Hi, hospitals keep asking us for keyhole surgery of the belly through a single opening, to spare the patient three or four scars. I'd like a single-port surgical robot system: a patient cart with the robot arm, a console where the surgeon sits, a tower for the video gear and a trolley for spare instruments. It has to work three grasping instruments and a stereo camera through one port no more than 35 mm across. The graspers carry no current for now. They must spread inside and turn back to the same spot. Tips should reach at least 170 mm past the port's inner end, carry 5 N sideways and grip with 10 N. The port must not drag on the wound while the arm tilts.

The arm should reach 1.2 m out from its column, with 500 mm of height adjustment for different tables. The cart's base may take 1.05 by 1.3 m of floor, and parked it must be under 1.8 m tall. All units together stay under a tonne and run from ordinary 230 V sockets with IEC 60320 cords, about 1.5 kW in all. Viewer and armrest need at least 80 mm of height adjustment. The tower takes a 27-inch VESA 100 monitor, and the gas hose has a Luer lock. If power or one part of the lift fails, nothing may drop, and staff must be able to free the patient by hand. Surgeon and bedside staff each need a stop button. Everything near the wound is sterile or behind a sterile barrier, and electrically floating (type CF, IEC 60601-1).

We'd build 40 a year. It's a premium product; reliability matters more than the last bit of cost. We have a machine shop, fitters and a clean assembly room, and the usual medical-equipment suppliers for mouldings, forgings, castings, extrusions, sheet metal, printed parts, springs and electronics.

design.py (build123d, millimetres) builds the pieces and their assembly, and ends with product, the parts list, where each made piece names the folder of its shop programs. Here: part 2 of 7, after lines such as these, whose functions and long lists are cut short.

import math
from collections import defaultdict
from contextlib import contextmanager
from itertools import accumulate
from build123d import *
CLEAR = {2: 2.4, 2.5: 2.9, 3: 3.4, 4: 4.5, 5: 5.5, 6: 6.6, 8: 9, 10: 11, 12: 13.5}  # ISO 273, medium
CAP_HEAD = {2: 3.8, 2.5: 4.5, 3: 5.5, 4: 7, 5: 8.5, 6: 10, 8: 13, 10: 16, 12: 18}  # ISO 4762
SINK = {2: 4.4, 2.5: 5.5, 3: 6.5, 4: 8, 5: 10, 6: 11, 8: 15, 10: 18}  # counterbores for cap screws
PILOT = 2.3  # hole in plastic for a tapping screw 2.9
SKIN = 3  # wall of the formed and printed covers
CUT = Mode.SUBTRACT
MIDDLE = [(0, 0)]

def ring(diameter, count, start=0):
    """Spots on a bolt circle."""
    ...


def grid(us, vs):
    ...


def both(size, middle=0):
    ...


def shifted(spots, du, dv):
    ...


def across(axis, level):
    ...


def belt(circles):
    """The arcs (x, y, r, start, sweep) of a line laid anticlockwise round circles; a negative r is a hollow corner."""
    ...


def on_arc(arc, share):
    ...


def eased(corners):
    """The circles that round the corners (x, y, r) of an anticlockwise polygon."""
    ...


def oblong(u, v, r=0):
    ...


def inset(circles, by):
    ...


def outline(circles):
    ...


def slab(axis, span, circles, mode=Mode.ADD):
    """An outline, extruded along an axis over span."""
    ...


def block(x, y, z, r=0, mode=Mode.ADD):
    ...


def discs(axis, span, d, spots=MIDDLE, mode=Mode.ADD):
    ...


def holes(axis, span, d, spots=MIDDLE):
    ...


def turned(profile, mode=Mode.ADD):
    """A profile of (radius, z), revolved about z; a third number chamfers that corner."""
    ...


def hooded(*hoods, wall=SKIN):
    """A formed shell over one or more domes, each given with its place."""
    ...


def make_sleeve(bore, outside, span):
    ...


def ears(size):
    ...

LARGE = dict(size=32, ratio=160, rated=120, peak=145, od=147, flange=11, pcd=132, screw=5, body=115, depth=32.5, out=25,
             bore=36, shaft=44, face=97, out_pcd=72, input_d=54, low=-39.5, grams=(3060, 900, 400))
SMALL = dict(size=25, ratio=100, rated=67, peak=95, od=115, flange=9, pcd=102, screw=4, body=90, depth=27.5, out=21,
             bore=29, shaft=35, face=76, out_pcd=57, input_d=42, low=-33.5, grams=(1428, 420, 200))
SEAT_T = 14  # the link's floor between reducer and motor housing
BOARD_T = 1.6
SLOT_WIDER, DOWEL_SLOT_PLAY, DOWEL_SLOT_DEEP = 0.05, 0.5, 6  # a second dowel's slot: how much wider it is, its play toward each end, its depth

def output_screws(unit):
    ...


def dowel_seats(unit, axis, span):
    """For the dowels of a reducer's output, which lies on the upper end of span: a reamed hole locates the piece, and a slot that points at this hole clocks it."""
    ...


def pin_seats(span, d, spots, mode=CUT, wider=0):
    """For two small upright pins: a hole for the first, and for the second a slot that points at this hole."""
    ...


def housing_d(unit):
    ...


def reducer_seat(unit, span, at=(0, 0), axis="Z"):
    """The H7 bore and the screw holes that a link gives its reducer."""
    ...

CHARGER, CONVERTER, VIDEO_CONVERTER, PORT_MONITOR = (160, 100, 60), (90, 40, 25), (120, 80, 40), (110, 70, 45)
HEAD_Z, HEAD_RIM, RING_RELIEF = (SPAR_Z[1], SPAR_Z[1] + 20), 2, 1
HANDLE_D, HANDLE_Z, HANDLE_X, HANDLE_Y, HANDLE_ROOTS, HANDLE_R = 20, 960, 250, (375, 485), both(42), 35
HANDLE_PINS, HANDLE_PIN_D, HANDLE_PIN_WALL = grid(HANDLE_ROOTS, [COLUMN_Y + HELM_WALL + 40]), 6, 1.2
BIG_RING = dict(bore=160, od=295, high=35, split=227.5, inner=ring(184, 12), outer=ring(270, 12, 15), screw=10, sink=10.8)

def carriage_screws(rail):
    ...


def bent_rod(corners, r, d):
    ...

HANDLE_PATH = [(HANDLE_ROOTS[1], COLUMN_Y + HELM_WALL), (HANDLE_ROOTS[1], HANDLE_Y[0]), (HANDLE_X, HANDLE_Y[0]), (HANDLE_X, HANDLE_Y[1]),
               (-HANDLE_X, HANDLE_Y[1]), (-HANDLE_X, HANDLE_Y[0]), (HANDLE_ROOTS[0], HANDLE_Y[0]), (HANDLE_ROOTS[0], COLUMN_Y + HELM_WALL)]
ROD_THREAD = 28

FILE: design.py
def make_steering_handle():
    with BuildPart() as handle:
        add(bent_rod([(x, y, 0) for x, y in HANDLE_PATH], HANDLE_R, HANDLE_D))
        holes("Y", (HANDLE_PATH[0][1], HANDLE_PATH[0][1] + ROD_THREAD), 8, grid(HANDLE_ROOTS, [0]))
        holes("Z", both(HANDLE_D), HANDLE_PIN_D, HANDLE_PINS)
    return handle.part


# ---------------------------------------------------------------- boom and hanging link
# Each boom link has x along it, and z = 0 on the underside of its casting.
UPPER_L, LOWER_L = 650, 700
ROOT_TURN, FOLD_TURN, YAW_TURN, TILT = 223, 128, 39, 50
UPPER_Z, LOWER_Z = HEAD_Z[1] + BIG_RING["high"] + 5, 1450
TRAY_H, TRAY_FLOOR, TRAY_WALL, TRAY_DRAFT, LID_T = 92, 16, 8, 1.5, 5
UPPER_TRAY, LOWER_TRAY = [(0, 0, 112), (UPPER_L, 0, 81)], [(0, 0, 70), (LOWER_L, 0, 66)]
UPPER_SEAM, LOWER_SEAMS = 104, (12, 108)  # where the covers meet
LOWER_CREASE = [(-95, LOWER_SEAMS[0]), (350, 38), (788, LOWER_SEAMS[1])]
TOP_CREASE, BELLY_CREASE = shifted(LOWER_CREASE, 0, 0.3 - LOWER_SEAMS[0]), [(x, LOWER_SEAMS[1] + 0.3 - z) for x, z in LOWER_CREASE]
UPPER_POSTS, LOWER_POSTS, UPPER_POST_L, LOWER_POST_L = grid((-60, 230), both(30)), grid((150, 520), both(30)), 70, 30
UPPER_BELLY_SCREWS, LOWER_BELLY_SCREWS = grid((190, 500), both(45)), grid((130, 570), both(35))
UPPER_RIM = [(-185, 0, 140), (UPPER_L, 0, 95)]
UPPER_TOP = dict(rim=UPPER_RIM, crown=[(-170, 0, 80), (270, 0, 50)], height=TRAY_H + LID_T + UPPER_POST_L + SKIN - UPPER_SEAM, edge=[55, 42])
UPPER_BELLY = dict(rim=UPPER_RIM, crown=[(-8, 0, 110), (UPPER_L, 0, 79)], height=UPPER_SEAM + SKIN, edge=[90, 12])
LOWER_TOP = dict(rim=[(0, 0, 88), (LOWER_L, 0, 86)], crown=[(0, 0, 70), (LOWER_L, 0, 64)], height=TRAY_H + LID_T + LOWER_POST_L + SKIN - LOWER_SEAMS[0], edge=16)
LOWER_BELLY = dict(rim=[(0, 0, 93), (LOWER_L, 0, 82)], crown=[(0, 0, 70), (LOWER_L, 0, 64)], height=LOWER_SEAMS[1] + SKIN, edge=14)
SPOOL_D, SPOOL_H, SPOOL_SCREWS = 112, UPPER_Z - LARGE["out"] - LOWER_Z - SEAT_T, ring(98, 8, 22.5)
SPOOL_LEAD, SPOOL_FLOOR, ROOT_WEB = 40, 14, (-9, -7.5)
LID_PITCHES = {UPPER_L: 13, LOWER_L: 6}  # at 50 apart each screw of the upper lid holds 440 N of the twist, at 117 each of the lower 320 N
LID_LEAD, HATCH_T = 120, 2  # the harness comes up through each lid so far before the next joint
NOSE_VENTS, NOSE_VENT_Z, NOSE_VENT_D = range(25, 66, 8), 45, 6
PITCH_DROP, CLUSTER_OFFSET = 261, 360  # from the yaw output down to the pitch axis, and along that to the cannula's axis
YAW_FLANGE_T, SPINE_Y, SPINE_HALF, SPINE_SCREWS = 16, (-44, -14), 30, grid((-18, 0, 18), [-29])
YAW_FLANGE_SCREWS = [s for s in output_screws(SMALL) if s[1] > -10]
HANGER_R, HANGER_BARREL_R, HANGER_BARREL_Y, HANGER_SCREWS = (72, 58), 66, (-63, 92), grid([-22], (-60, -150))


def lid_screws(tray):
    """Along the middle of the casting's rim."""
    arcs = belt(inset(tray, TRAY_WALL / 2 - TRAY_H * math.tan(math.radians(TRAY_DRAFT))))
    ends, count = [on_arc(arc, share) for arc in arcs for share in (0.25, 0.5, 0.75)], LID_PITCHES[tray[1][0]]
    sides = [on_arc(a, 1) + (on_arc(b, 0) - on_arc(a, 1)) * k / count for a, b in (arcs, arcs[::-1]) for k in range(count + 1)]
    return [(p.X, p.Y) for p in ends + sides]


def tray_section(plan, z, by=0):
    return Pos(0, 0, z) * outline(inset(plan, by - z * math.tan(math.radians(TRAY_DRAFT))))


def tray_core(plan, top):
    with BuildPart() as core:
        loft([tray_section(plan, z, TRAY_WALL) for z in (TRAY_FLOOR, top)])
        fillet(core.faces().sort_by(Axis.Z)[0].edges(), 4)
    return core.part


def tray_body(plan, stock=0):
    """A boom link's outside as cast; stock lies on its underside and on its rim."""
    with BuildPart() as tray:
        loft([tray_section(plan, z) for z in (0, TRAY_H + stock)])
        fillet(tray.faces().sort_by(Axis.Z)[0].edges(), 6)
        if stock:
            loft([Pos(0, 0, z) * outline(inset(plan, by)) for z, by in ((-stock, 6.5), (0, 6.1))])
    return tray.part


def make_upper_boom():
    floor = (0, TRAY_FLOOR + 5)
    with BuildPart() as boom:
        add(tray_body(UPPER_TRAY))
        add(tray_core(UPPER_TRAY, TRAY_H + 1), mode=CUT)
        holes("Z", (SEAT_T, floor[1]), 204)
        holes("Z", floor, CLEAR[10], BIG_RING["inner"])
        holes("Z", floor, 40)
        holes("Z", (SEAT_T, floor[1]), housing_d(LARGE) + 2, [(UPPER_L, 0)])
        reducer_seat(LARGE, floor, (UPPER_L, 0))
        holes("Z", floor, 5, UPPER_BELLY_SCREWS)
        holes("Z", (TRAY_H - 12, TRAY_H), 4, lid_screws(UPPER_TRAY))
    return boom.part


def make_lower_boom():
    floor = (0, TRAY_FLOOR + 5)
    with BuildPart() as boom:
        add(tray_body(LOWER_TRAY))
        add(tray_core(LOWER_TRAY, TRAY_H + 1), mode=CUT)
        holes("Z", (SEAT_T, floor[1]), SPOOL_D + 0.1)
        holes("Z", floor, CLEAR[6], SPOOL_SCREWS)
        holes("Z", (0, 6.5), SINK[6], SPOOL_SCREWS)
        holes("Z", (SEAT_T, floor[1]), housing_d(SMALL) + 2, [(LOWER_L, 0)])
        reducer_seat(SMALL, floor, (LOWER_L, 0))
        holes("Z", floor, 5, LOWER_BELLY_SCREWS)
        holes("Z", (TRAY_H - 12, TRAY_H), 4, lid_screws(LOWER_TRAY))
    return boom.part


def boom_lid(tray, posts, windows):
    """Closes the casting into a box that bears torsion."""
    with BuildPart() as lid:
        slab("Z", (0, LID_T), inset(tray, -4))
        holes("Z", (0, LID_T), CLEAR[4], lid_screws(tray))
        holes("Z", (0, LID_T), 5, posts)
        for x, d in windows:
            holes("Z", (0, LID_T), d, [(x, 0)])
    return lid.part


def make_upper_lid():
    return boom_lid(UPPER_TRAY, UPPER_POSTS, [(UPPER_L, 112), (UPPER_L - LID_LEAD, 40)])


def make_lower_lid():
    return boom_lid(LOWER_TRAY, LOWER_POSTS, [(0, SPOOL_D + 2), (LOWER_L, 108), (LOWER_L - LID_LEAD, 40)])


def boom_cover(hood, screws, windows=(), crease=None):
    span = (hood["height"] - 6, hood["height"] + 1)
    with BuildPart() as cover:
        hooded((Location(), hood))
        holes("Z", span, CLEAR[5], screws)
        for x, d in windows:
            holes("Z", span, d, [(x, 0)])
        if crease:
            with BuildSketch(Plane.XZ):
                with BuildLine():
                    ThreePointArc(*crease)
                    Polyline(crease[-1], (crease[-1][0], -5), (crease[0][0], -5), crease[0])
                make_face()
            extrude(amount=100, both=True, mode=CUT)
    return cover.part


def make_upper_top_cover():
    return boom_cover(UPPER_TOP, UPPER_POSTS)


def make_upper_belly_cover():
    return boom_cover(UPPER_BELLY, UPPER_BELLY_SCREWS, [(0, 206), (UPPER_L, LARGE["od"] + 3)])


def make_lower_top_cover():
    """The heads of the fold reducer's screws run in its window, 3 clear of the edge and under the elbow collar."""
    return boom_cover(LOWER_TOP, LOWER_POSTS, [(0, LARGE["od"]), (LOWER_L, 104)], TOP_CREASE)


def make_yaw_hatch():
    """Lifts off the lower boom's cover, over the yaw joint's board."""
    screws = LOWER_POSTS[2:]
    with BuildPart() as hatch:
        slab("Z", (0, HATCH_T), [(screws[0][0] + 15, 0, 48), (LOWER_L, 0, 60)])
        holes("Z", (0, HATCH_T), CLEAR[5], screws)
    return hatch.part


def make_lower_belly_cover():
    with BuildPart() as cover:
        add(boom_cover(LOWER_BELLY, LOWER_BELLY_SCREWS, [(LOWER_L, SMALL["od"] + 3)], BELLY_CREASE))
        with Locations(*[Pos(LOWER_L, 0, NOSE_VENT_Z) * Rot(0, 0, side * turn) * Pos(LOWER_BELLY["rim"][1][2] - 4, 0, 0) for turn in NOSE_VENTS for side in (1, -1)]):
            Cylinder(NOSE_VENT_D / 2, 4 * SKIN, rotation=(0, 90, 0), mode=CUT)
    return cover.part


def make_root_flange():
    """Joins the root bearing's inner ring and the reducer's output to the upper boom; z = 0 under the boom.
    Its thin web passes the torque but gives along the axis, so that the large bearing alone carries the boom."""
    low, pilot = HEAD_Z[1] + LARGE["out"] - UPPER_Z, BIG_RING["bore"] / 2 - 0.03
    with BuildPart() as flange:
        turned([(12, low, 0.5), (LARGE["face"] / 2, low, 0.5), (LARGE["face"] / 2, ROOT_WEB[0]), (pilot, ROOT_WEB[0], 0.8),
                (pilot, -5), (101, -5, 0.5), (101, 0, 0.5), (pilot - 4, 0, 0.5), (pilot - 4, ROOT_WEB[1]), (12, ROOT_WEB[1], 0.5)])
        holes("Z", (low, 0), CLEAR[5], output_screws(LARGE))
        holes("Z", (low, 0), CLEAR[10], BIG_RING["inner"])
    return flange.part


def make_elbow_spool():
    """Hangs the lower boom from the fold reducer's output."""
    with BuildPart() as spool:
        turned([(42, 0, 0.5), (SPOOL_D / 2, 0, 0.8), (SPOOL_D / 2, SPOOL_H, 0.5), (12, SPOOL_H, 0.5), (12, SPOOL_H - SPOOL_FLOOR, 0.5), (42, SPOOL_H - SPOOL_FLOOR)])
        holes("Z", (SPOOL_H - SPOOL_FLOOR, SPOOL_H), CLEAR[5], output_screws(LARGE))
        dowel_seats(LARGE, "Z", (SPOOL_H - SPOOL_FLOOR, SPOOL_H))
        holes("Z", (0, 26), 6, SPOOL_SCREWS)
        holes("X", (30, SPOOL_D), 22, [(0, SPOOL_LEAD)])
    return spool.part


def collar(unit, outside, span):
    """Hides a reducer's flange and screws between two links."""
    bore = unit["od"] / 2 + 0.15
    with BuildPart() as guard:
        turned([(bore, span[0]), (bore, span[0] + 5), (outside / 2 - SKIN, span[0] + 5), (outside / 2 - SKIN, span[1]), (outside / 2, span[1], 1), (outside / 2, span[0], 1)])
    return guard.part


def make_elbow_collar():
    return collar(LARGE, 178, (4, 14))


def make_yaw_collar():
    return collar(SMALL, 152, (4, 21))


def make_yaw_flange():
    span = (-YAW_FLANGE_T, 0)
    with BuildPart() as flange:
        turned([(12, span[0], 0.5), (55, span[0], 0.5), (55, 0, 0.5), (12, 0, 0.5)])
        holes("Z", span, CLEAR[4], YAW_FLANGE_SCREWS)
        dowel_seats(SMALL, "Z", span)
        holes("Z", span, CLEAR[8], SPINE_SCREWS)
        holes("Z", (-8.5, 0), SINK[8], SPINE_SCREWS)
    return flange.part


def make_hanger_spine():
    at, seat = (0, -PITCH_DROP), SPINE_Y[0] + SEAT_T
    with BuildPart() as spine:
        slab("Y", (SPINE_Y[0], seat), [(0, -PITCH_DROP, 58), (SPINE_HALF + 12, 58 - PITCH_DROP, -12), (SPINE_HALF, -YAW_FLANGE_T, 0),
                                       (-SPINE_HALF, -YAW_FLANGE_T, 0), (-SPINE_HALF - 12, 58 - PITCH_DROP, -12)])
        block(both(SPINE_HALF), (seat, SPINE_Y[1]), (62 - PITCH_DROP, -YAW_FLANGE_T))
        reducer_seat(SMALL, SPINE_Y, at, "Y")
        holes("Z", (-YAW_FLANGE_T - 32, -YAW_FLANGE_T), 8, SPINE_SCREWS)
        for end in ((-SPINE_HALF, 14 - SPINE_HALF), (SPINE_HALF - 14, SPINE_HALF)):
            holes("X", end, 4, HANGER_SCREWS)
    return spine.part


def hanger_body(wall):
    with BuildPart() as body:
        with Locations(Pos(0, 0, -PITCH_DROP) * Rot(-90, 0, 0)):
            with Locations((0, 0, HANGER_BARREL_Y[0] + wall)):
                Cylinder(HANGER_BARREL_R - wall, HANGER_BARREL_Y[1] - HANGER_BARREL_Y[0] - 2 * wall, align=(Align.CENTER, Align.CENTER, Align.MIN))
        fillet(body.edges().filter_by(GeomType.CIRCLE).sort_by(Axis.Y)[-1], 36 - wall)
        turned([(0, -PITCH_DROP), (HANGER_R[1] - wall, -PITCH_DROP), (HANGER_R[0] - wall, wall / 3 - 1), (0, wall / 3 - 1)])
    return body.part


def hanger_cover(side):
    with BuildPart() as cover:
        add(hanger_body(0))
        add(hanger_body(SKIN), mode=CUT)
        discs("X", (SPINE_HALF, HANGER_R[0]), 14, HANGER_SCREWS)
        add(hanger_body(0), mode=Mode.INTERSECT)
        holes("X", (SPINE_HALF, HANGER_R[0]), CLEAR[4], HANGER_SCREWS)
        holes("X", (SPINE_HALF + 4, HANGER_R[0]), SINK[4], HANGER_SCREWS)
        holes("Y", (HANGER_BARREL_Y[0], HANGER_BARREL_Y[0] + SKIN + 1), SMALL["body"] + 4, [(0, -PITCH_DROP)])
        split(bisect_by=Plane.YZ.offset(0.3))
        if side < 0:
            mirror(about=Plane.YZ, mode=Mode.REPLACE)
    return cover.part


def make_right_hanger_cover():
    return hanger_cover(1)


def make_left_hanger_cover():
    return hanger_cover(-1)


# ---------------------------------------------------------------- yoke, roll axis and cannula
# The cluster's own axes: z up along the cannula, y along the pitch axis toward the hanging link.
CLUSTER_X, CLUSTER_Y, CLUSTER_Z, CLUSTER_R = 100, 182, (-180, 199), 22
FLOOR_Z = (CLUSTER_Z[0], CLUSTER_Z[0] + 10)
ROLL_RING = dict(bore=55, od=120, high=15, split=85, inner=ring(65, 8), outer=ring(105, 8, 22.5), screw=5, sink=5.4)
FOOT_Z = (FLOOR_Z[0] - 1 - ROLL_RING["high"] - 12, FLOOR_Z[0] - 1 - ROLL_RING["high"])
YOKE_Y = (CLUSTER_OFFSET + SPINE_Y[0] - SMALL["out"] - 16, CLUSTER_OFFSET + SPINE_Y[0] - SMALL["out"])
YOKE_HALF, YOKE_COVER_Y = 45, 216
YOKE_SCREWS, YOKE_COVER_SCREWS = grid((-30, 0, 30), [sum(YOKE_Y) / 2]), grid(both(38.5), (-95, -160))
RIDGE_Z = FOOT_Z[1] + 10  # outside the slip ring the foot is 22 deep
YOKE_RIB_X, YOKE_RIB_H, YOKE_RIB_TOP = 27.5, 24, -36  # two ribs, 10 thick, stand on it beside the roll motor
YOKE_RIB_SCREWS = grid(both(YOKE_RIB_X), [YOKE_Y[0] - 16])
ROLL_MOTOR_Y, ROLL_MOTOR_SCREWS = 249.3, ring(35, 4, 45)  # centres of a 700 mm belt
PULLEY_D, PINION_D, BELT_Z = 100.7, 21.1, (FOOT_Z[0] - 17.5, FOOT_Z[0] - 2.5)  # 5 mm pitch, 64 and 14 teeth, drawn smooth
PULLEY_LOW, BELT_TAKE_UP = FOOT_Z[0] - 19, 1.5  # the motor slides so far each way to tighten the belt
BELT_COVER_SCREWS = grid(both(39), (120, 262))
FOOT_PLAN = [(0, 0, 76), (YOKE_HALF + 20, 75, -20), (YOKE_HALF - 1, YOKE_Y[1] - 1, 1), (1 - YOKE_HALF, YOKE_Y[1] - 1, 1), (-YOKE_HALF - 20, 75, -20)]
SLIP_LEADS = ring(136, 4, 45)
CANNULA_D, CANNULA_BORE, CANNULA_Z, CANNULA_HEAD_Z = 30, 27.6, (-550, -364), (-372, -354)
CAP_SCREWS, GAS_PORT_Z, HEAD_R, O_RING_SEAT = ring(37, 3, 60), -360, 22, 1.2
TOOL_OFFSET, SHAFT_D = 6, 8  # each tool's axis lies at (6, 6) of its quadrant
CHANNELS = grid(both(TOOL_OFFSET), both(TOOL_OFFSET))
FIN_END, FIN_HALF, FIN_Z, FIN_PLAY, FUNNEL = -60, 4, (-389, -375), 0.24, 3  # the cannula docks by a fin, which also clocks it
ARM_HALF, TANG_X, TANG_Z, DRAPE_ROOM = 7, (-88, -60), (-366, -350), 0.15  # the arm ends in a tang; the drape's film is 0.05 thick
CLAMP_X, CLAMP_Y, CLAMP_Z = (TANG_X[0] - 5, -30), both(14), (FIN_Z[0] - 8, TANG_Z[1] + 7)
THUMB_AT, THUMB_SEAT, THUMB_L, THUMB_BOSS = (-77, sum(TANG_Z) / 2), 1, 16, 5
PLUNGER_AT, PLUNGER_PIN, PLUNGER_STROKE = (-47, sum(FIN_Z) / 2), 5, 6
INSERT_D, INSERT_L, INSERT_SEATS = 11, 9, [(PLUNGER_AT, CLAMP_Y[0]), (THUMB_AT, CLAMP_Y[0] - THUMB_BOSS)]  # the clamp's two M8 threads are heat-set inserts
ARM_TOP_SCREWS, ARM_TOP_DOWELS, SMALL_DOWEL_D = grid((-44, -24), [0]), grid([-34], both(4)), 3
PULLEY_BORE = 32


def make_yoke_plate():
    with BuildPart() as plate:
        slab("Y", YOKE_Y, [(-YOKE_HALF, RIDGE_Z, 0), (YOKE_HALF, RIDGE_Z, 0), (0, 0, YOKE_HALF)])
        for x in both(YOKE_RIB_X):
            slab("Y", (YOKE_Y[0] - YOKE_RIB_H, YOKE_Y[0]), [(x - 5, RIDGE_Z, 0), (x + 5, RIDGE_Z, 0), (x, YOKE_RIB_TOP - 5, 5)])
        holes("Y", YOKE_Y, 24)
        holes("Y", YOKE_Y, CLEAR[4], output_screws(SMALL))
        dowel_seats(SMALL, "Y", YOKE_Y)
        holes("Y", YOKE_Y, CLEAR[3], YOKE_COVER_SCREWS)
        holes("Z", (RIDGE_Z, RIDGE_Z + 24), 8, YOKE_SCREWS)
        holes("Z", (RIDGE_Z, RIDGE_Z + 18), 5, YOKE_RIB_SCREWS)
    return plate.part


def make_yoke_foot():
    whole, ridge = (FOOT_Z[0], RIDGE_Z), (FOOT_Z[1], RIDGE_Z)
    with BuildPart() as foot:
        slab("Z", whole, FOOT_PLAN)
        holes("Z", ridge, 170)
        slab("Z", ridge, [(0, end, 21.5) for end in both(BELT_TAKE_UP, ROLL_MOTOR_Y)], CUT)
        block(both(8), (70, ROLL_MOTOR_Y), ridge, mode=CUT)  # for harness and coax
        holes("Z", FOOT_Z, ROLL_RING["split"] + 3)  # the turning ring runs clear over it
        holes("Z", FOOT_Z, 5, ROLL_RING["outer"])
        holes("Z", whole, CLEAR[8], YOKE_SCREWS)
        holes("Z", whole, CLEAR[5], YOKE_RIB_SCREWS)
        holes("Z", (FOOT_Z[0], FOOT_Z[0] + 5.5), 9, YOKE_RIB_SCREWS)
        for d, spots in ((25, MIDDLE), (CLEAR[4], ROLL_MOTOR_SCREWS)):
            for x, y in shifted(spots, 0, ROLL_MOTOR_Y):
                slab("Z", FOOT_Z, [(x, end, d / 2) for end in both(BELT_TAKE_UP, y)], CUT)
        block(both(17), both(17 + BELT_TAKE_UP, ROLL_MOTOR_Y), (FOOT_Z[0], FOOT_Z[0] + 4.5), 4.5, CUT)
        holes("Z", (FOOT_Z[0], FOOT_Z[0] + 14), 4, BELT_COVER_SCREWS)
    return foot.part


def make_yoke_cover():
    y, plan = (YOKE_COVER_Y, YOKE_Y[0]), [(-YOKE_HALF, RIDGE_Z + 0.5, 0), (YOKE_HALF, RIDGE_Z + 0.5, 0), (0, 0, YOKE_HALF)]
    with BuildPart() as cover:
        slab("Y", y, plan)
        fillet(cover.faces().sort_by(Axis.Y)[0].edges().filter_by_position(Axis.Z, RIDGE_Z + 5, 100), 8)
        slab("Y", (y[0] + 4, y[1]), [(4 - YOKE_HALF, RIDGE_Z, 0), (YOKE_HALF - 4, RIDGE_Z, 0), (0, 0, YOKE_HALF - 4)], CUT)
        discs("Y", (y[0] + 4, y[1]), 10, YOKE_COVER_SCREWS)
        holes("Y", (y[1] - 12, y[1]), PILOT, YOKE_COVER_SCREWS)
        slab("Y", y, oblong(both(8), (RIDGE_Z - 6, RIDGE_Z + 12), 5), CUT)  # harness and coax to the slip ring
    return cover.part


def make_belt_cover():
    z, plan = (PULLEY_LOW - 4, FOOT_Z[0]), [(0, 0, 60), (17, 262, 28), (-17, 262, 28)]
    with BuildPart() as cover:
        slab("Z", z, plan)
        block(both(YOKE_HALF + 12), (YOKE_Y[0] - 1, YOKE_Y[1]), z, mode=CUT)
        slab("Z", (z[0] + 2.5, z[1]), [(0, 0, 57), (0, ROLL_MOTOR_Y, 22)], CUT)
        slab("Z", (z[0] + 2.5, z[1]), [(0, 0, 56.5), (0, ROLL_MOTOR_Y - 50, 32)], CUT)
        holes("Z", z, 104)
        discs("Z", z, 11, BELT_COVER_SCREWS)
        holes("Z", z, CLEAR[4], BELT_COVER_SCREWS)
        holes("Z", (z[0], z[0] + 5), SINK[4], BELT_COVER_SCREWS)
    return cover.part


def make_roll_shim():
    with BuildPart() as shim:
        discs("Z", (0, 1), 82)
        holes("Z", (0, 1), 40)
        holes("Z", (0, 1), CLEAR[5], ROLL_RING["inner"][::2])
    return shim.part


def make_roll_pulley():
    with BuildPart() as pulley:
        turned([(PULLEY_BORE / 2, PULLEY_LOW), (PULLEY_D / 2, PULLEY_LOW, 0.5), (PULLEY_D / 2, FOOT_Z[0] - 1, 0.5), (40, FOOT_Z[0] - 1), (40, FOOT_Z[1]), (PULLEY_BORE / 2, FOOT_Z[1])])
        holes("Z", (PULLEY_LOW, FOOT_Z[1]), CLEAR[5], ROLL_RING["inner"][1::2] + ARM_TOP_SCREWS)
        holes("Z", (PULLEY_LOW, PULLEY_LOW + 6), SINK[5], ROLL_RING["inner"][1::2])
        holes("Z", (PULLEY_LOW + 6, FOOT_Z[1]), 9.5, ARM_TOP_SCREWS)
        pin_seats((PULLEY_LOW, PULLEY_LOW + 8), SMALL_DOWEL_D, ARM_TOP_DOWELS, wider=SLOT_WIDER)
    return pulley.part


def make_roll_belt():
    wheels = [(0, 0, PULLEY_D / 2), (0, ROLL_MOTOR_Y, PINION_D / 2)]
    with BuildPart() as loop:
        slab("Z", BELT_Z, inset(wheels, -1.8))
        slab("Z", BELT_Z, wheels, CUT)
    return loop.part


def make_roll_motor():
    """Face on z = 0, shaft down."""
    with BuildPart() as motor:
        turned([(0, 20.1), (4.1, 20.1), (4.1, -2), (12.48, -2), (12.48, 0), (21, 0), (21, 135, 1), (0, 135)])
        holes("Z", (0, 10), 4, ROLL_MOTOR_SCREWS)
    return motor.part


PINION_FLAT, PINION_SCREW_Z = 3, sum(BELT_Z) / 2


def make_roll_motor_shaft():
    with BuildPart() as shaft:
        discs("Z", (-30.5, 20), 8)
        block((PINION_FLAT, 5), both(4), (-31, -10), mode=CUT)
    return shaft.part


def make_roll_pinion():
    with BuildPart() as pinion:
        add(make_sleeve(8, PINION_D, (BELT_Z[0] - 1, BELT_Z[1] + 1)))
        for flange in ((BELT_Z[0] - 1, BELT_Z[0] - 0.2), (BELT_Z[1] + 0.2, BELT_Z[1] + 1)):
            add(make_sleeve(8, 26, flange))
        holes("X", (0, PINION_D), 4, [(0, PINION_SCREW_Z)])
    return pinion.part


def make_cannula_arm():
    """Ends in a smooth tang, which stays inside the drape; a shallow seat in its side takes the clamp's thumb screw."""
    (tip, root), (low, top) = TANG_X, TANG_Z
    with BuildPart() as arm:
        slab("Y", both(ARM_HALF), eased([(tip, low, 3), (-40, low, 4), (-40, low + 30, 12), (-62, PULLEY_LOW - 40, 12), (-18, PULLEY_LOW - 22, 6), (-18, PULLEY_LOW),
                                         (-50, PULLEY_LOW), (-50, PULLEY_LOW - 6, 4), (-82, PULLEY_LOW - 14, 14), (root, top, 4), (tip, top, 3)]))
        holes("Z", (PULLEY_LOW - 14, PULLEY_LOW), 5, ARM_TOP_SCREWS)
        holes("Z", (PULLEY_LOW - 8, PULLEY_LOW), SMALL_DOWEL_D, ARM_TOP_DOWELS)
        holes("Y", (-ARM_HALF, THUMB_SEAT - ARM_HALF), 9, [THUMB_AT])
    return arm.part


def make_cannula_clamp():
    """Sterile and insulating: it goes on over the drape, and leaves 19 of creepage between cannula and arm.
    A funnel leads in the fin of a cannula that is already in the patient, and a sprung plunger locks it. A pull on the knob frees it, with no tool and no power."""
    (back, front), mouth, (low, top) = CLAMP_X, TANG_X[1] - 5, (TANG_Z[0] - DRAPE_ROOM, TANG_Z[1] + DRAPE_ROOM)
    with BuildPart() as clamp:
        slab("Y", CLAMP_Y, eased([(back, low - 8, 4), (FIN_END - 8, CLAMP_Z[0], 6), (front, CLAMP_Z[0], 2), (front, low, 2), (mouth, low), (mouth, CLAMP_Z[1], 2), (back, CLAMP_Z[1], 4)]))
        discs("Y", (CLAMP_Y[0] - THUMB_BOSS, CLAMP_Y[0]), 2 * INSERT_D, [THUMB_AT])
        block((TANG_X[0] - DRAPE_ROOM, mouth), both(ARM_HALF + DRAPE_ROOM), (low, top), mode=CUT)
        block((FIN_END - 0.5, 0), both(FIN_HALF), FIN_Z, 3, CUT)
        loft([across("X", x) * outline(oblong(both(FIN_HALF + by), (FIN_Z[0] - by, FIN_Z[1] + by))) for x, by in ((front - 5, 0), (front, FUNNEL))], mode=CUT)
        for seat, level in INSERT_SEATS:
            holes("Y", (level, 0), CLEAR[8], [seat])
            holes("Y", (level, level + INSERT_L), INSERT_D, [seat])
    return clamp.part


def make_thumb_screw():
    """z = 0 under its knob. The round plastic tip presses the drape into its seat without cutting it."""
    with BuildPart() as screw:
        turned([(0, -THUMB_L), (4, -THUMB_L, 1), (4, 0), (7, 0), (7, 4), (12, 4, 1), (12, 12, 1.5), (0, 12)])
    return screw.part


def make_cannula_fin():
    z = (FIN_Z[0], FIN_Z[1] - FIN_PLAY)
    with BuildPart() as fin:
        block((FIN_END, 0), both(FIN_HALF - FIN_PLAY / 2), z, 3)
        holes("Z", z, CANNULA_D)
        holes("Y", both(FIN_HALF), PLUNGER_PIN + 0.3, [PLUNGER_AT])
    return fin.part


def make_plunger_body():
    """Indexing plunger M8; z = 0 on the clamp's side."""
    bore = PLUNGER_PIN / 2 + 0.03
    with BuildPart() as body:
        turned([(bore, -9.5), (4, -9.5, 0.6), (4, 0), (6, 0), (6, 5, 0.5), (4.5, 5), (4.5, 12), (bore, 12), (bore, 3 + PLUNGER_STROKE), (3.3, 3 + PLUNGER_STROKE), (3.3, 0), (bore, 0)])
    return body.part


def make_plunger_pin():
    r = PLUNGER_PIN / 2 - 0.02
    with BuildPart() as pin:
        turned([(0, -15), (r, -15, 0.5), (r, 0), (3.2, 0), (3.2, 3), (r, 3), (r, 12.3), (6, 12.3), (6, 17), (10, 20), (10, 24, 1.5), (0, 24)])
    return pin.part


def make_cannula_tube():
    return make_sleeve(CANNULA_BORE, CANNULA_D, CANNULA_Z)


def make_cannula_head():
    low, top = CANNULA_HEAD_Z
    with BuildPart() as head:
        turned([(CANNULA_D / 2 + 0.02, low, 0.3), (18, low), (HEAD_R, low + 8), (HEAD_R, top, 0.3), (15.8, top), (15.8, top - O_RING_SEAT),
                (CANNULA_BORE / 2, top - O_RING_SEAT), (CANNULA_BORE / 2, CANNULA_Z[1]), (CANNULA_D / 2 + 0.02, CANNULA_Z[1])])
        holes("Z", (top - 9.5, top), 2.5, CAP_SCREWS)
        holes("X", (0, HEAD_R), 5, [(0, GAS_PORT_Z)])
    return head.part


def make_o_ring(bore, cord):
    with BuildPart() as o_ring:
        Torus((bore + cord) / 2, cord / 2)
    return o_ring.part


def make_gas_port():
    """Female Luer lock, ISO 80369-7. It opens when the insufflator's hose is put on."""
    with BuildPart() as port:
        turned([(1.25, -6), (2.5, -6, 0.4), (2.5, 0), (4, 0), (4, 5), (3.3, 5), (3.3, 11), (3.9, 11), (3.9, 13), (2.15, 13), (1.9, 5), (1.25, 5)])
    return port.part


GUIDE_D, CHANNEL_D, GAS_FLUTE = 27.2, SHAFT_D + 0.5, (12.5, 0, 6)  # the flute's x, y and diameter
VALVE_BLOCK_H, VALVE_D, VALVE_L, VALVE_RIM = 11, 10.5, 8, 3
SEAL_PLAN, SEAL_T, SEAL_SEAT, CAP_H = oblong(both(13.5), both(13.5), 7), 3, 2.4, 11


def make_entry_guide():
    """A smooth four-lumen profile that bears the autoclave. A flute along its side takes the gas from the port into the patient."""
    z = (CANNULA_Z[0], CANNULA_HEAD_Z[1])
    with BuildPart() as guide:
        discs("Z", z, GUIDE_D)
        holes("Z", z, CHANNEL_D, CHANNELS)
        holes("Z", z, GAS_FLUTE[2], [GAS_FLUTE[:2]])
    return guide.part


def make_valve_block():
    """Bonded on the guide's end; it seats on the head's O-ring and holds a valve for each channel."""
    with BuildPart() as seat:
        turned([(0, 0), (HEAD_R, 0, 0.3), (HEAD_R, VALVE_BLOCK_H, 0.3), (0, VALVE_BLOCK_H)])
        holes("Z", (0, VALVE_BLOCK_H), CHANNEL_D, CHANNELS)
        holes("Z", (VALVE_BLOCK_H - VALVE_L - 1, VALVE_BLOCK_H), VALVE_D - 0.5, CHANNELS)
        holes("Z", (VALVE_BLOCK_H - VALVE_RIM, VALVE_BLOCK_H), VALVE_D, CHANNELS)
        holes("Z", (0, VALVE_BLOCK_H), CLEAR[2.5], CAP_SCREWS)
    return seat.part


def make_channel_valve():
    """Drawn as a shaft holds its four lips open; the abdomen's pressure shuts them when the tool is out. Its rim is pressed in, down to a ledge."""
    r, rim = SHAFT_D / 2 + 0.05, VALVE_D / 2 + 0.05
    with BuildPart() as valve:
        turned([(r, -VALVE_L), (r + 0.5, -VALVE_L), (r + 0.9, -VALVE_RIM), (rim, -VALVE_RIM), (rim, 0), (r + 0.3, 0), (r + 0.3, -VALVE_RIM)])
    return valve.part


def make_cannula_seal():
    """Squeezed by a fifth, and stretched by a tenth round each shaft."""
    with BuildPart() as seal:
        slab("Z", (0, SEAL_T), SEAL_PLAN)
        holes("Z", (0, SEAL_T), SHAFT_D - 0.8, CHANNELS)
    return seal.part


def make_seal_cap():
    """Sits on the valve block, over the seal; its funnels lead the tools in."""
    with BuildPart() as cap:
        turned([(0, 0), (HEAD_R + 0.3, 0), (HEAD_R + 0.3, -10), (HEAD_R + 2.5, -10, 0.5), (HEAD_R + 2.5, CAP_H, 2), (0, CAP_H)])
        slab("Z", (0, SEAL_SEAT), inset(SEAL_PLAN, -0.3), CUT)
        holes("Z", (0, CAP_H), SHAFT_D + 0.8, CHANNELS)
        with Locations(*[(x, y, CAP_H - 1) for x, y in CHANNELS]):
            Cone(4.4, 5.4, 2, mode=CUT)
        holes("Z", (0, CAP_H), CLEAR[2.5], CAP_SCREWS)
        holes("Z", (CAP_H - 4, CAP_H), SINK[2.5], CAP_SCREWS)
    return cap.part


# ---------------------------------------------------------------- cluster frame and insertion slides
CHEEK_Y, CHEEK_Z, CHEEK_HALF = (122, 130), (FLOOR_Z[1], 188), 88
CHEEK_FOOT_SCREWS, CHEEK_TOP_SCREWS = grid((-70, 0, 70), [sum(CHEEK_Y) / 2]), grid(both(50), [sum(CHEEK_Y) / 2])
TOP_BAR_Z, CHEEK_COVER_SCREWS = (CHEEK_Z[1], CLUSTER_Z[1] - SKIN), grid(both(55), [149])
FLOOR_EDGE_SCREWS = grid((-150, -60, 60, 150), [sum(FLOOR_Z) / 2])
RAIL_12 = dict(w=12, h=8, high=13, gap=3, wide=27, long=35, along=15, over=20, screw=3, sink=4.5, deep=3.5, pitch=25)
SLIDE_X, SLIDE_RAIL_Z, SLIDE_RAIL_SCREWS, SLIDE_CARRIAGE_Z = both(40), (-140, 130), range(-130, 130, RAIL_12["pitch"]), 90
INSERTION = (-2, 200)
SLIDE_STOPS = [(-12.5, SLIDE_CARRIAGE_Z - travel + side * (RAIL_12["long"] + CAP_HEAD[6]) / 2) for travel, side in zip(INSERTION, (1, -1))]
SLIDE_SCREW, SLIDE_LEAD = (30, 107), 2  # the ball screw's axis: x from its rail, y from the cluster's axis
SLIDE_MOTOR_L, SLIDE_MOTOR_SCREWS, SLIDE_NUT_SCREWS = 82, [(-7.5, -7.5), (7.5, 7.5)], ring(21, 3, 90)[1:]
PACK = (1, 93)  # a drive pack fills this square of its quadrant
PACK_R, PACK_NOTCH = 35, 25
PLATE_Z, ADAPTER_Z, BASE_Z = (127, 137), (137, 150), (150, 158)
PACK_LOW = 37
LUG_Z = (123, 138)
BRACKET_SCREWS = grid(both(10), [sum(PLATE_Z) / 2])
MOTORS = [(20, 46), (46, 20), (14, 72), (72, 14), (48, 68), (68, 48)]
MOTOR_SCREWS = ring(13, 2, 45)
PACK_COVER_SCREWS, ADAPTER_PINS = [(8, 85), (85, 8)], [(9, 60), (60, 9)]
# The adapter's hooks: the axis that each lies along, the edge that it catches, its middle, the way its barb points, and the barb's slope.
HOOKS, HOOK_HALF, HOOK_T, HOOK_BARB = [("Y", 9, 30, -1, 15), ("X", 9, 30, -1, 15), ("Y", 72, 72, 1, 35)], 6, 2, 0.7
PACK_BOARD_Z, PACK_BOARD_SCREWS = PACK_LOW + 10, [(10, 58), (58, 10), (72, 72)]
PACK_LEAD = (20, 20)  # the flex's plug on the board
# Pins and lips locate each pack from the floor up, within 0.3 of its place; neighbours pass 1.5 apart.
LIP_PLAY = 0.2  # of the carriage between the bracket's lips
CHEEK_DOWELS, RAIL_DOWELS, PLATE_DOWEL = grid(both(35), [sum(CHEEK_Y) / 2]), grid([-(RAIL_12["w"] + SMALL_DOWEL_D) / 2], (-92, 58)), (0, sum(PLATE_Z) / 2)
# Each pack's leads roll in a loop of radius 11 in a duct beside its rail; a finger on the bracket carries their moving end. x is from the rail.
LEAD_DUCT_X, LEAD_DUCT_Y, LEAD_DUCT_TOP, LEAD_DUCT_WALL = (-35, -18), (PACK[1] + 1.5, CHEEK_Y[0]), 100, 1.5
LEAD_DUCT_SCREWS = [(sum(LEAD_DUCT_X) / 2, LEAD_DUCT_TOP + 8), (-12, FLOOR_Z[1] + 12)]
FINGER_Y, FINGER_Z, LEAD_WINDOW_X = (98.5, 101), (63, SLIDE_CARRIAGE_Z - 15), -8
SHAFT_GUIDE_D, SHAFT_GUIDE_Z, SLEEVE_D, SLEEVE_WALL, GUIDE_BARB = 30.4, (-329, -68), 9.6, 0.5, 0.6
CHEEK_BUTTONS = [(60, 66), (40, -55), (0, -125)]
CHEEK_SEAM, CHEEK_SEAM_SIZE = [(-74, 74), (0, 96), (74, 74)], (1.5, 1)
PANEL_TOP = 45
CONVERTER_AT = (66, -85)  # on each cheek plate, which takes its heat
CONVERTER_SCREWS = shifted([(v, u) for u, v in ears(CONVERTER)], *CONVERTER_AT)


def make_cluster_floor():
    half = CLUSTER_X - SKIN
    with BuildPart() as floor:
        block(both(half), both(CLUSTER_Y - SKIN - 0.5), FLOOR_Z, CLUSTER_R - SKIN)
        holes("Z", FLOOR_Z, SHAFT_GUIDE_D + 0.6)
        holes("Z", FLOOR_Z, CLEAR[5], ROLL_RING["inner"][::2])
        holes("Z", FLOOR_Z, 11, SLIP_LEADS)
        for side in (1, -1):
            holes("Z", FLOOR_Z, CLEAR[4], [(side * x, side * y) for x, y in CHEEK_FOOT_SCREWS])
            pin_seats((FLOOR_Z[1] - DOWEL_SLOT_DEEP, FLOOR_Z[1]), SMALL_DOWEL_D, [(side * x, side * y) for x, y in CHEEK_DOWELS], wider=SLOT_WIDER)
            holes("Z", FLOOR_Z, CLEAR[3], [(side * (x + SLIDE_SCREW[0] + u), side * (SLIDE_SCREW[1] + v)) for x in SLIDE_X for u, v in SLIDE_MOTOR_SCREWS])
            holes("X", (side * half, side * (half - 12)), 4, FLOOR_EDGE_SCREWS)
    return floor.part

def make_cheek_plate():
    with BuildPart() as plate:
        block(both(CHEEK_HALF), CHEEK_Y, CHEEK_Z)
        for x in SLIDE_X:
            holes("Y", CHEEK_Y, 3, grid([x], SLIDE_RAIL_SCREWS))
            holes("Y", CHEEK_Y, 6, shifted(SLIDE_STOPS, x, 0))
            holes("Y", CHEEK_Y, 8.5, shifted(BRACKET_SCREWS, x, 0))  # the driver reaches the pack's screws through these
            holes("Y", CHEEK_Y, CLEAR[4], shifted([PLATE_DOWEL], x, 0))
            holes("Y", CHEEK_Y, SMALL_DOWEL_D, shifted(RAIL_DOWELS, x, 0))
            holes("Y", CHEEK_Y, CLEAR[3], shifted(LEAD_DUCT_SCREWS, x, 0))
        slab("Y", CHEEK_Y, oblong(both(14), (-100, 80), 13), CUT)
        holes("Y", CHEEK_Y, 6, CONVERTER_SCREWS)
        holes("Z", (CHEEK_Z[0], CHEEK_Z[0] + 14), 4, CHEEK_FOOT_SCREWS)
        holes("Z", (CHEEK_Z[0], CHEEK_Z[0] + 8), SMALL_DOWEL_D, CHEEK_DOWELS)
        holes("Z", (CHEEK_Z[1] - 14, CHEEK_Z[1]), 4, CHEEK_TOP_SCREWS)
    return plate.part


def make_top_bar():
    with BuildPart() as bar:
        block(both(CHEEK_HALF), (98, 159), TOP_BAR_Z, 8)
        holes("Z", TOP_BAR_Z, 8, [(x + SLIDE_SCREW[0], SLIDE_SCREW[1]) for x in SLIDE_X])
        holes("Z", TOP_BAR_Z, CLEAR[4], CHEEK_TOP_SCREWS)
        holes("Z", (TOP_BAR_Z[1] - 4.5, TOP_BAR_Z[1]), SINK[4], CHEEK_TOP_SCREWS)
        holes("Z", TOP_BAR_Z, 4, CHEEK_COVER_SCREWS)
    return bar.part


def make_slide_motor():
    with BuildPart() as motor:
        block(both(11), both(11), (0, SLIDE_MOTOR_L), 2)
        holes("Z", (SLIDE_MOTOR_L - 20.1, SLIDE_MOTOR_L), 8.2)
        holes("Z", (0, 8), 3, SLIDE_MOTOR_SCREWS)
    return motor.part


def make_slide_screw():
    low, top = FLOOR_Z[1] + SLIDE_MOTOR_L - 20, TOP_BAR_Z[0] - 0.5
    with BuildPart() as screw:
        turned([(0, low), (4, low), (4, top), (2.48, top), (2.48, TOP_BAR_Z[1] - 1, 0.4), (0, TOP_BAR_Z[1] - 1)])
    return screw.part


def make_pack_bracket():
    """Joins carriage, ball nut and drive pack; x = 0 on its rail. Two lips take the carriage between them."""
    y = (PACK[1], CHEEK_Y[0] - RAIL_12["high"])
    spots, tip, (low, top) = shifted(carriage_screws(RAIL_12), 0, SLIDE_CARRIAGE_Z), LEAD_DUCT_X[0] + 3, FINGER_Z
    with BuildPart() as bracket:
        slab("Y", y, eased([(-16, SLIDE_CARRIAGE_Z - 15, 2), (16, SLIDE_CARRIAGE_Z - 15, 2), (16, LUG_Z[0]), (44, LUG_Z[0], 1), (44, LUG_Z[1], 2), (-16, LUG_Z[1], 2)]))
        slab("Y", y, [(18.5, LUG_Z[0] - 2.5, 3.6), (19.5, LUG_Z[0] - 3.5, 3.6)], CUT)  # relief for the nut's flange
        for side in (1, -1):
            block(sorted((side * (RAIL_12["wide"] + LIP_PLAY) / 2, side * 16)), (y[1], y[1] + 2), both(12, SLIDE_CARRIAGE_Z))
        slab("Y", FINGER_Y, eased([(tip, low, 2), (0, low, 2), (0, top, 3.2), (6, top), (6, top + 8), (-16, top + 8), (-16, top + 2, 3.2), (tip, top + 2, 2)]))
        holes("Y", y, SMALL_DOWEL_D, [PLATE_DOWEL])
        holes("Z", LUG_Z, 14, [SLIDE_SCREW])
        holes("Z", LUG_Z, 3, shifted(SLIDE_NUT_SCREWS, *SLIDE_SCREW))
        holes("Y", y, CLEAR[3], spots)
        holes("Y", (y[0], y[0] + 3), SINK[3], spots)
        holes("Y", y, CLEAR[4], BRACKET_SCREWS)
    return bracket.part


def make_lead_duct():
    """The flex and the coax are bonded to its back wall up to mid-stroke, and roll between that and its front wall."""
    (left, right), (front, back), wall = LEAD_DUCT_X, LEAD_DUCT_Y, LEAD_DUCT_WALL
    inside, (_, high), (lug, low) = (left + wall, right - wall), *LEAD_DUCT_SCREWS
    with BuildPart() as duct:
        block(LEAD_DUCT_X, LEAD_DUCT_Y, (FLOOR_Z[1], high + 6), 1)
        block((right - 1, lug + 5), (back - 12, back), both(5, low))
        block(inside, (front + wall, back - wall), (FLOOR_Z[1], LEAD_DUCT_TOP), mode=CUT)
        block(inside, (front, front + wall), (FLOOR_Z[1], FLOOR_Z[1] + 6), mode=CUT)  # the leads leave along the floor
        block((inside[1], right), (front + wall, FINGER_Y[1] + 1), (FINGER_Z[0] - INSERTION[1] - 3, FINGER_Z[1] - INSERTION[0] + 5), mode=CUT)
        holes("Y", (back - 10.5, back), PILOT, LEAD_DUCT_SCREWS)
    return duct.part


def make_shaft_guide():
    """Sterile, and used once. Pushed up through the roll axis, it takes each tool from its adapter's sleeve to the seal cap.
    Its fork round the cannula arm clocks it; two catches hold it over the pulley, and let go at a pull of 30 N."""
    (low, top), r, lumen, catch = SHAFT_GUIDE_Z, SHAFT_GUIDE_D / 2, SLEEVE_D / 2 + 0.3, FOOT_Z[1]
    land, barb = PULLEY_BORE / 2 - 0.2, PULLEY_BORE / 2 + GUIDE_BARB
    with BuildPart() as channel:
        turned([(0, low), (SHAFT_D / 2 + 0.5, low), (SHAFT_D / 2 + 0.5, low + 10), (lumen, low + 30), (lumen, top - 3), (lumen + 0.5, top), (0, top)])
    with BuildPart() as guide:
        turned([(0, low), (r, low, 0.5), (r, PULLEY_LOW - 4), (17.5, PULLEY_LOW - 4, 0.5), (17.5, PULLEY_LOW), (land, PULLEY_LOW), (land, PULLEY_LOW + 14),
                (r, PULLEY_LOW + 16), (r, top, 0.5), (0, top)])
        for side in (1, -1):
            block((-26, -10), sorted((side * (ARM_HALF + 0.15), side * (ARM_HALF + 4))), (PULLEY_LOW - 4, PULLEY_LOW))
            block(both(3.8), sorted((side * (r - 3), side * barb)), (catch - 11, catch + 5), mode=CUT)
            hook = [(r - 2, catch - 11), (r - 0.6, catch - 11), (r, catch - 9), (r, catch - 0.7), (barb - 0.1, catch + 0.6), (barb - 0.1, catch + 1.2), (r - 0.6, catch + 4), (r - 2, catch + 4)]
            slab("X", both(3), eased([(side * y, z) for y, z in hook[::side]]))
        with Locations(*CHANNELS):
            add(channel.part, mode=CUT)
    return guide.part


def quadrant(span, notch=PACK_NOTCH, r=PACK_R):
    """A pack's outline: round at the outer corner, cut off beside the tool's shaft."""
    low, high = span
    return eased([(notch - low, low, 2), (high, low, 3), (high, high, r), (low, high, 3), (low, notch - low, 2)])


def motor_screws(motors):
    return [s for at in motors for s in shifted(MOTOR_SCREWS, *at)]


def hook_slots():
    spans = [(sorted((edge, edge - way * (HOOK_T + 2.2))), both(HOOK_HALF + 2, middle))[::1 if axis == "Y" else -1] for axis, edge, middle, way, _ in HOOKS]
    return [oblong(x, y, 2) for x, y in spans]


def make_motor_plate():
    sides = shifted(BRACKET_SCREWS, SLIDE_X[1], 0)
    with BuildPart() as plate:
        slab("Z", PLATE_Z, quadrant(PACK))
        holes("Z", PLATE_Z, 7, MOTORS)
        holes("Z", PLATE_Z, CLEAR[2], motor_screws(MOTORS))
        holes("Z", (PLATE_Z[1] - 3, PLATE_Z[1]), SINK[2], motor_screws(MOTORS))
        holes("Z", PLATE_Z, SMALL_DOWEL_D, ADAPTER_PINS)
        for slot in hook_slots():
            slab("Z", PLATE_Z, slot, CUT)
        holes("Z", PLATE_Z, CLEAR[3], PACK_COVER_SCREWS)
        holes("Z", (PLATE_Z[1] - 3, PLATE_Z[1]), SINK[3], PACK_COVER_SCREWS)
        for axis in "XY":
            holes(axis, (PACK[1] - 12, PACK[1]), 4, sides)
            holes(axis, (PACK[1] - 8, PACK[1]), SMALL_DOWEL_D, shifted([PLATE_DOWEL], SLIDE_X[1], 0))
    return plate.part


def make_tool_motor():
    """Face on z = 0, shaft up."""
    with BuildPart() as motor:
        turned([(0, -66), (8, -66, 0.5), (8, 0), (3.49, 0), (3.49, 1), (1.55, 1), (1.55, -8.1), (0, -8.1)])
        holes("Z", (-5, 0), 2, MOTOR_SCREWS)
    return motor.part


# Dog, rotor and spool are coupled by tapered tongues, which the dog's spring presses home with 1.2 N, so that they have no play.
# A tongue that doesn't meet its slot pushes the dog back; the tool latches all the same, and the tongue drops in when the motor turns.
KEY_W, KEY_H, KEY_TAPER, KEY_GAP = 2, 1.4, 8, 0.2  # width at the root, height, degrees a side, and the gap between the faces
DOG_D, DOG_Z, DOG_TRAVEL, DOG_PIN_D, DOG_PIN_Z, DOG_SLOT = 6.8, (130.8, 141.6), 2.6, 1.5, 133, 1.52
DOG_SPRING = dict(wire=0.3, outer=2.8, active_coils=6, free_length=7.2, fitted_length=5.6)
MOTOR_SHAFT_TOP = DOG_PIN_Z + 2
DOG_ROOF = MOTOR_SHAFT_TOP + DOG_SPRING["fitted_length"]
DOG_SECTION = [(1.55, DOG_Z[0]), (DOG_D / 2, DOG_Z[0]), (DOG_D / 2, DOG_Z[1] + KEY_H), (0, DOG_Z[1] + KEY_H), (0, DOG_ROOF), (1.55, DOG_ROOF)]


def key_half(height):
    return KEY_W / 2 - height * math.tan(math.radians(KEY_TAPER))


def drive_tongue(axis, root):
    """Takes a round boss away on both sides of a tongue that lies along axis."""
    for side in (1, -1):
        slab(axis, both(8), eased([(side * 8, root), (side * 8, root + KEY_H), (side * key_half(KEY_H), root + KEY_H), (side * key_half(0), root)][::side]), CUT)


def drive_slot(axis, root):
    """For the tongue whose root lies at that height."""
    deep = KEY_H + KEY_GAP
    slab(axis, both(8), eased([(-key_half(0), root), (key_half(0), root), (key_half(deep), root + deep), (-key_half(deep), root + deep)]), CUT)


def make_tool_motor_shaft():
    with BuildPart() as shaft:
        discs("Z", (-8, MOTOR_SHAFT_TOP - PLATE_Z[0]), 3)
        holes("Y", both(2), DOG_PIN_D, [(0, DOG_PIN_Z - PLATE_Z[0])])
    return shaft.part


def make_drive_dog():
    """Slides on the motor's shaft, and is driven and kept there by the cross pin."""
    with BuildPart() as dog:
        turned(DOG_SECTION)
        slab("Y", both(DOG_D), [(0, z, DOG_SLOT / 2) for z in (DOG_PIN_Z - KEY_GAP, DOG_PIN_Z + DOG_TRAVEL)], CUT)
        drive_tongue("X", DOG_Z[1])
    return dog.part


def make_coil(spring):
    return make_sleeve(spring["outer"] - 2 * spring["wire"], spring["outer"], (0, spring["fitted_length"]))


def make_dog_spring():
    return make_coil(DOG_SPRING)


def make_video_jack():
    """Stands in a spare motor's place; its sprung contacts press on the adapter's feed-through."""
    with BuildPart() as jack:
        turned([(0, PLATE_Z[0] - 9), (2, PLATE_Z[0] - 9), (2, PLATE_Z[0] - 3), (5, PLATE_Z[0] - 3), (5, PLATE_Z[0]), (3.48, PLATE_Z[0]), (3.48, DOG_Z[1] + KEY_GAP, 0.5), (0, DOG_Z[1] + KEY_GAP)])
    return jack.part


def make_pack_cover():
    wall, z = 2, (PACK_LOW, PLATE_Z[0])
    plan = quadrant((PACK[0], PACK[1] - 0.5))
    with BuildPart() as cover:
        slab("Z", z, plan)
        chamfer(cover.faces().sort_by(Axis.Z)[0].edges(), 1)
        slab("Z", (z[0] + wall, z[1]), quadrant((PACK[0] + wall, PACK[1] - 0.5 - wall), PACK_NOTCH + 3, PACK_R - wall), CUT)
        discs("Z", (z[1] - 16, z[1]), 12, PACK_COVER_SCREWS)
        holes("Z", (z[1] - 12, z[1]), PILOT, PACK_COVER_SCREWS)
        discs("Z", (z[0] + wall, PACK_BOARD_Z), 7, PACK_BOARD_SCREWS)
        holes("Z", (z[0] + 1.4, PACK_BOARD_Z), PILOT, PACK_BOARD_SCREWS)
        for axis, rail in zip("XY", SLIDE_X):  # a window for the leads, toward either cheek
            slab(axis, (PACK[1] - 4, PACK[1]), oblong(both(2.5, abs(rail + LEAD_WINDOW_X)), both(7.5, sum(FINGER_Z) / 2), 2), CUT)
    return cover.part


PACK_BOARD_PLAN = eased([(30, 5), (72, 5), (88, 21), (88, 88, 30), (21, 88), (5, 72), (5, 30)])


def make_pack_board():
    with BuildPart() as board:
        slab("Z", (0, BOARD_T), PACK_BOARD_PLAN)
        holes("Z", (0, BOARD_T), 3.2, PACK_BOARD_SCREWS)
    return board.part


def make_cheek_cover():
    """Open toward the packs and below. Its face has the arched grip, a seam over that, and the clutch buttons."""
    y, top = (PACK[1] + 3, CLUSTER_Y), CLUSTER_Z[1]
    plan = lambda by: eased([(by - CLUSTER_X, y[0] - by), (CLUSTER_X - by, y[0] - by), (CLUSTER_X - by, y[1] - by, CLUSTER_R - by), (by - CLUSTER_X, y[1] - by, CLUSTER_R - by)])
    with BuildPart() as cover:
        slab("Z", CLUSTER_Z, plan(0))
        fillet(cover.faces().sort_by(Axis.Z)[-1].edges().filter_by_position(Axis.Y, y[0] + 5, y[1] + 1), 5)
        slab("Z", (CLUSTER_Z[0], top - SKIN), plan(SKIN), CUT)
        for width, depth, mode in ((30, 20, Mode.ADD), (24, 17, CUT)):
            with BuildSketch(across("Y", y[1] - (SKIN if mode is Mode.ADD else 0))):
                SlotArc(Edge.make_three_point_arc((-72, 20), (0, 42), (72, 20)), width)
            extrude(amount=depth - SKIN * (mode is Mode.ADD), mode=mode)
        with BuildSketch(across("Y", y[1])):
            SlotArc(Edge.make_three_point_arc(*CHEEK_SEAM), CHEEK_SEAM_SIZE[0])
        extrude(amount=CHEEK_SEAM_SIZE[1], mode=CUT)
        holes("Y", (y[1] - SKIN, y[1]), 12.2, CHEEK_BUTTONS)
        holes("Z", (top - SKIN, top), CLEAR[4], CHEEK_COVER_SCREWS)
        holes("X", both(CLUSTER_X), CLEAR[4], FLOOR_EDGE_SCREWS[-1:])
    return cover.part


def make_clutch_button():
    with BuildPart() as button:
        turned([(0, -20), (6, -20), (6, 0), (7.5, 0), (7.5, 1.5, 0.5), (0, 2)])
    return button.part


def make_cluster_panel():
    """Closes the cluster between its cheeks, below the drive packs; two low swells run along it."""
    x, half = (CLUSTER_X - SKIN, CLUSTER_X), PACK[1] + 2.5
    with BuildPart() as panel:
        block(x, both(half), (CLUSTER_Z[0], PANEL_TOP))
        for middle in both(47):
            slab("Z", (FLOOR_Z[1] + 4, PANEL_TOP), eased([(x[1] - 1, middle - 46), (x[1] + 4, middle - 24, 30), (x[1] + 4, middle + 24, 30), (x[1] - 1, middle + 46)]))
        holes("X", x, CLEAR[4], FLOOR_EDGE_SCREWS[1:3])
    return panel.part


# ---------------------------------------------------------------- sterile adapter and instruments
TOOL_AXIS = (TOOL_OFFSET, TOOL_OFFSET)
HOUSING = 88  # an instrument's housing reaches from the quadrant's corner to here
# The latch, along the diagonal: two grooved studs under the instrument, one beside its shaft, and a sprung steel bar in the adapter.
LATCH_STUDS, LATCH_STUD_D, LATCH_NECK_D, LATCH_EYE, LATCH_BITE, LATCH_TRAVEL = grid((14, 76), [0]), 5, 3.2, 6, 0.85, 1.3
LATCH_HALF, LATCH_Z, LATCH_ENDS, LEVER_TOP = 6, (145.9, 147.4), (9.5, 112.5), 200
LATCH_SPRING, LATCH_SPRING_AT, LATCH_PIN_AT = dict(wire=0.5, outer=4, active_coils=7, free_length=15, fitted_length=12), 40, 62
SLEEVE_Z = (SHAFT_GUIDE_Z[1] - 16, ADAPTER_Z[0] + 6.5)
HOUSING_SCREWS = [(6.5, 32), (32, 6.5), (70, 70)]
ADAPTER_FLOOR_T = 1
ROTOR_Z = (DOG_Z[1] + KEY_GAP, ADAPTER_Z[1] - KEY_GAP / 2)
ROTOR_FLANGE_TOP = ROTOR_Z[0] + 1
ROLL_BEARING, THRUST_BEARING, FOOT_BEARING, TOP_BEARING = (5, 9, 3), (5, 10, 4), (8, 12, 3.5), (4, 8, 3)  # bore, outside, width
PRESS, BEARING_FIT = 0.02, 0.01  # interference of the small press fits, and of the small bearings' seats
SPOOL_SPLIT, ROLL_SPLIT, SPOOL_TOP, DRUM_TOP = 177.5, 161.3, 186, 163.5  # a spool's two halves meet at its split
CLAMP_HEAD_Z = (SPOOL_TOP - 5, SPOOL_TOP - 0.4)
COLLAR_T, COLLAR_PLUG, SPINDLE_BORE, PLUG_BORE = 1.5, 6, 4, 5.6
PLUG_BORE_Z = (-COLLAR_PLUG, -1)  # the ropes fan out in it
TUBE_TOP, TUBE_L, SHAFT_WALL = BASE_Z[0] - THRUST_BEARING[2] - COLLAR_T, 600, 0.5  # drawn back, the jaws stay just inside the cannula
# Shoulder, elbow and wrist pitch are rolling joints. Two links roll on each other's lands, which carry the ropes' pull without sliding;
# a slack strap between the lands' centres keeps them together. Each joint is so two hinges, each of which turns through half of the bend.
# The rope holes' throats lie level with those centres, so that what one rope of a pair gives up, the other takes, at any bend.
ROLL_R, LAND_HALF, LAND_END, FACE_UP, RIM_CHAMFER = 2.4, 1.4, 1.8, 0.3, 0.3  # the faces stand so far beyond the centres, which makes up for the holes' play
STRAP_T, STRAP_R, STRAP_PIN, STRAP_SLOT = 1, 0.95, (1, 4), 1.1
# Outside one land stands a round tooth, and the other has its notch: they keep two links in step. Their centres lie on the lands' circle.
TOOTH_D, NOTCH_D, TOOTH_FROM, NOTCH_FROM = 1.46, 1.5, 1.4, 1.35
TOOTH_TURN = Rot(0, 0, 180)  # of all links above the elbow's pitch joint, so that each tooth meets a notch
FACE_GAP = ROLL_R - FACE_UP  # from a joint's middle to each face
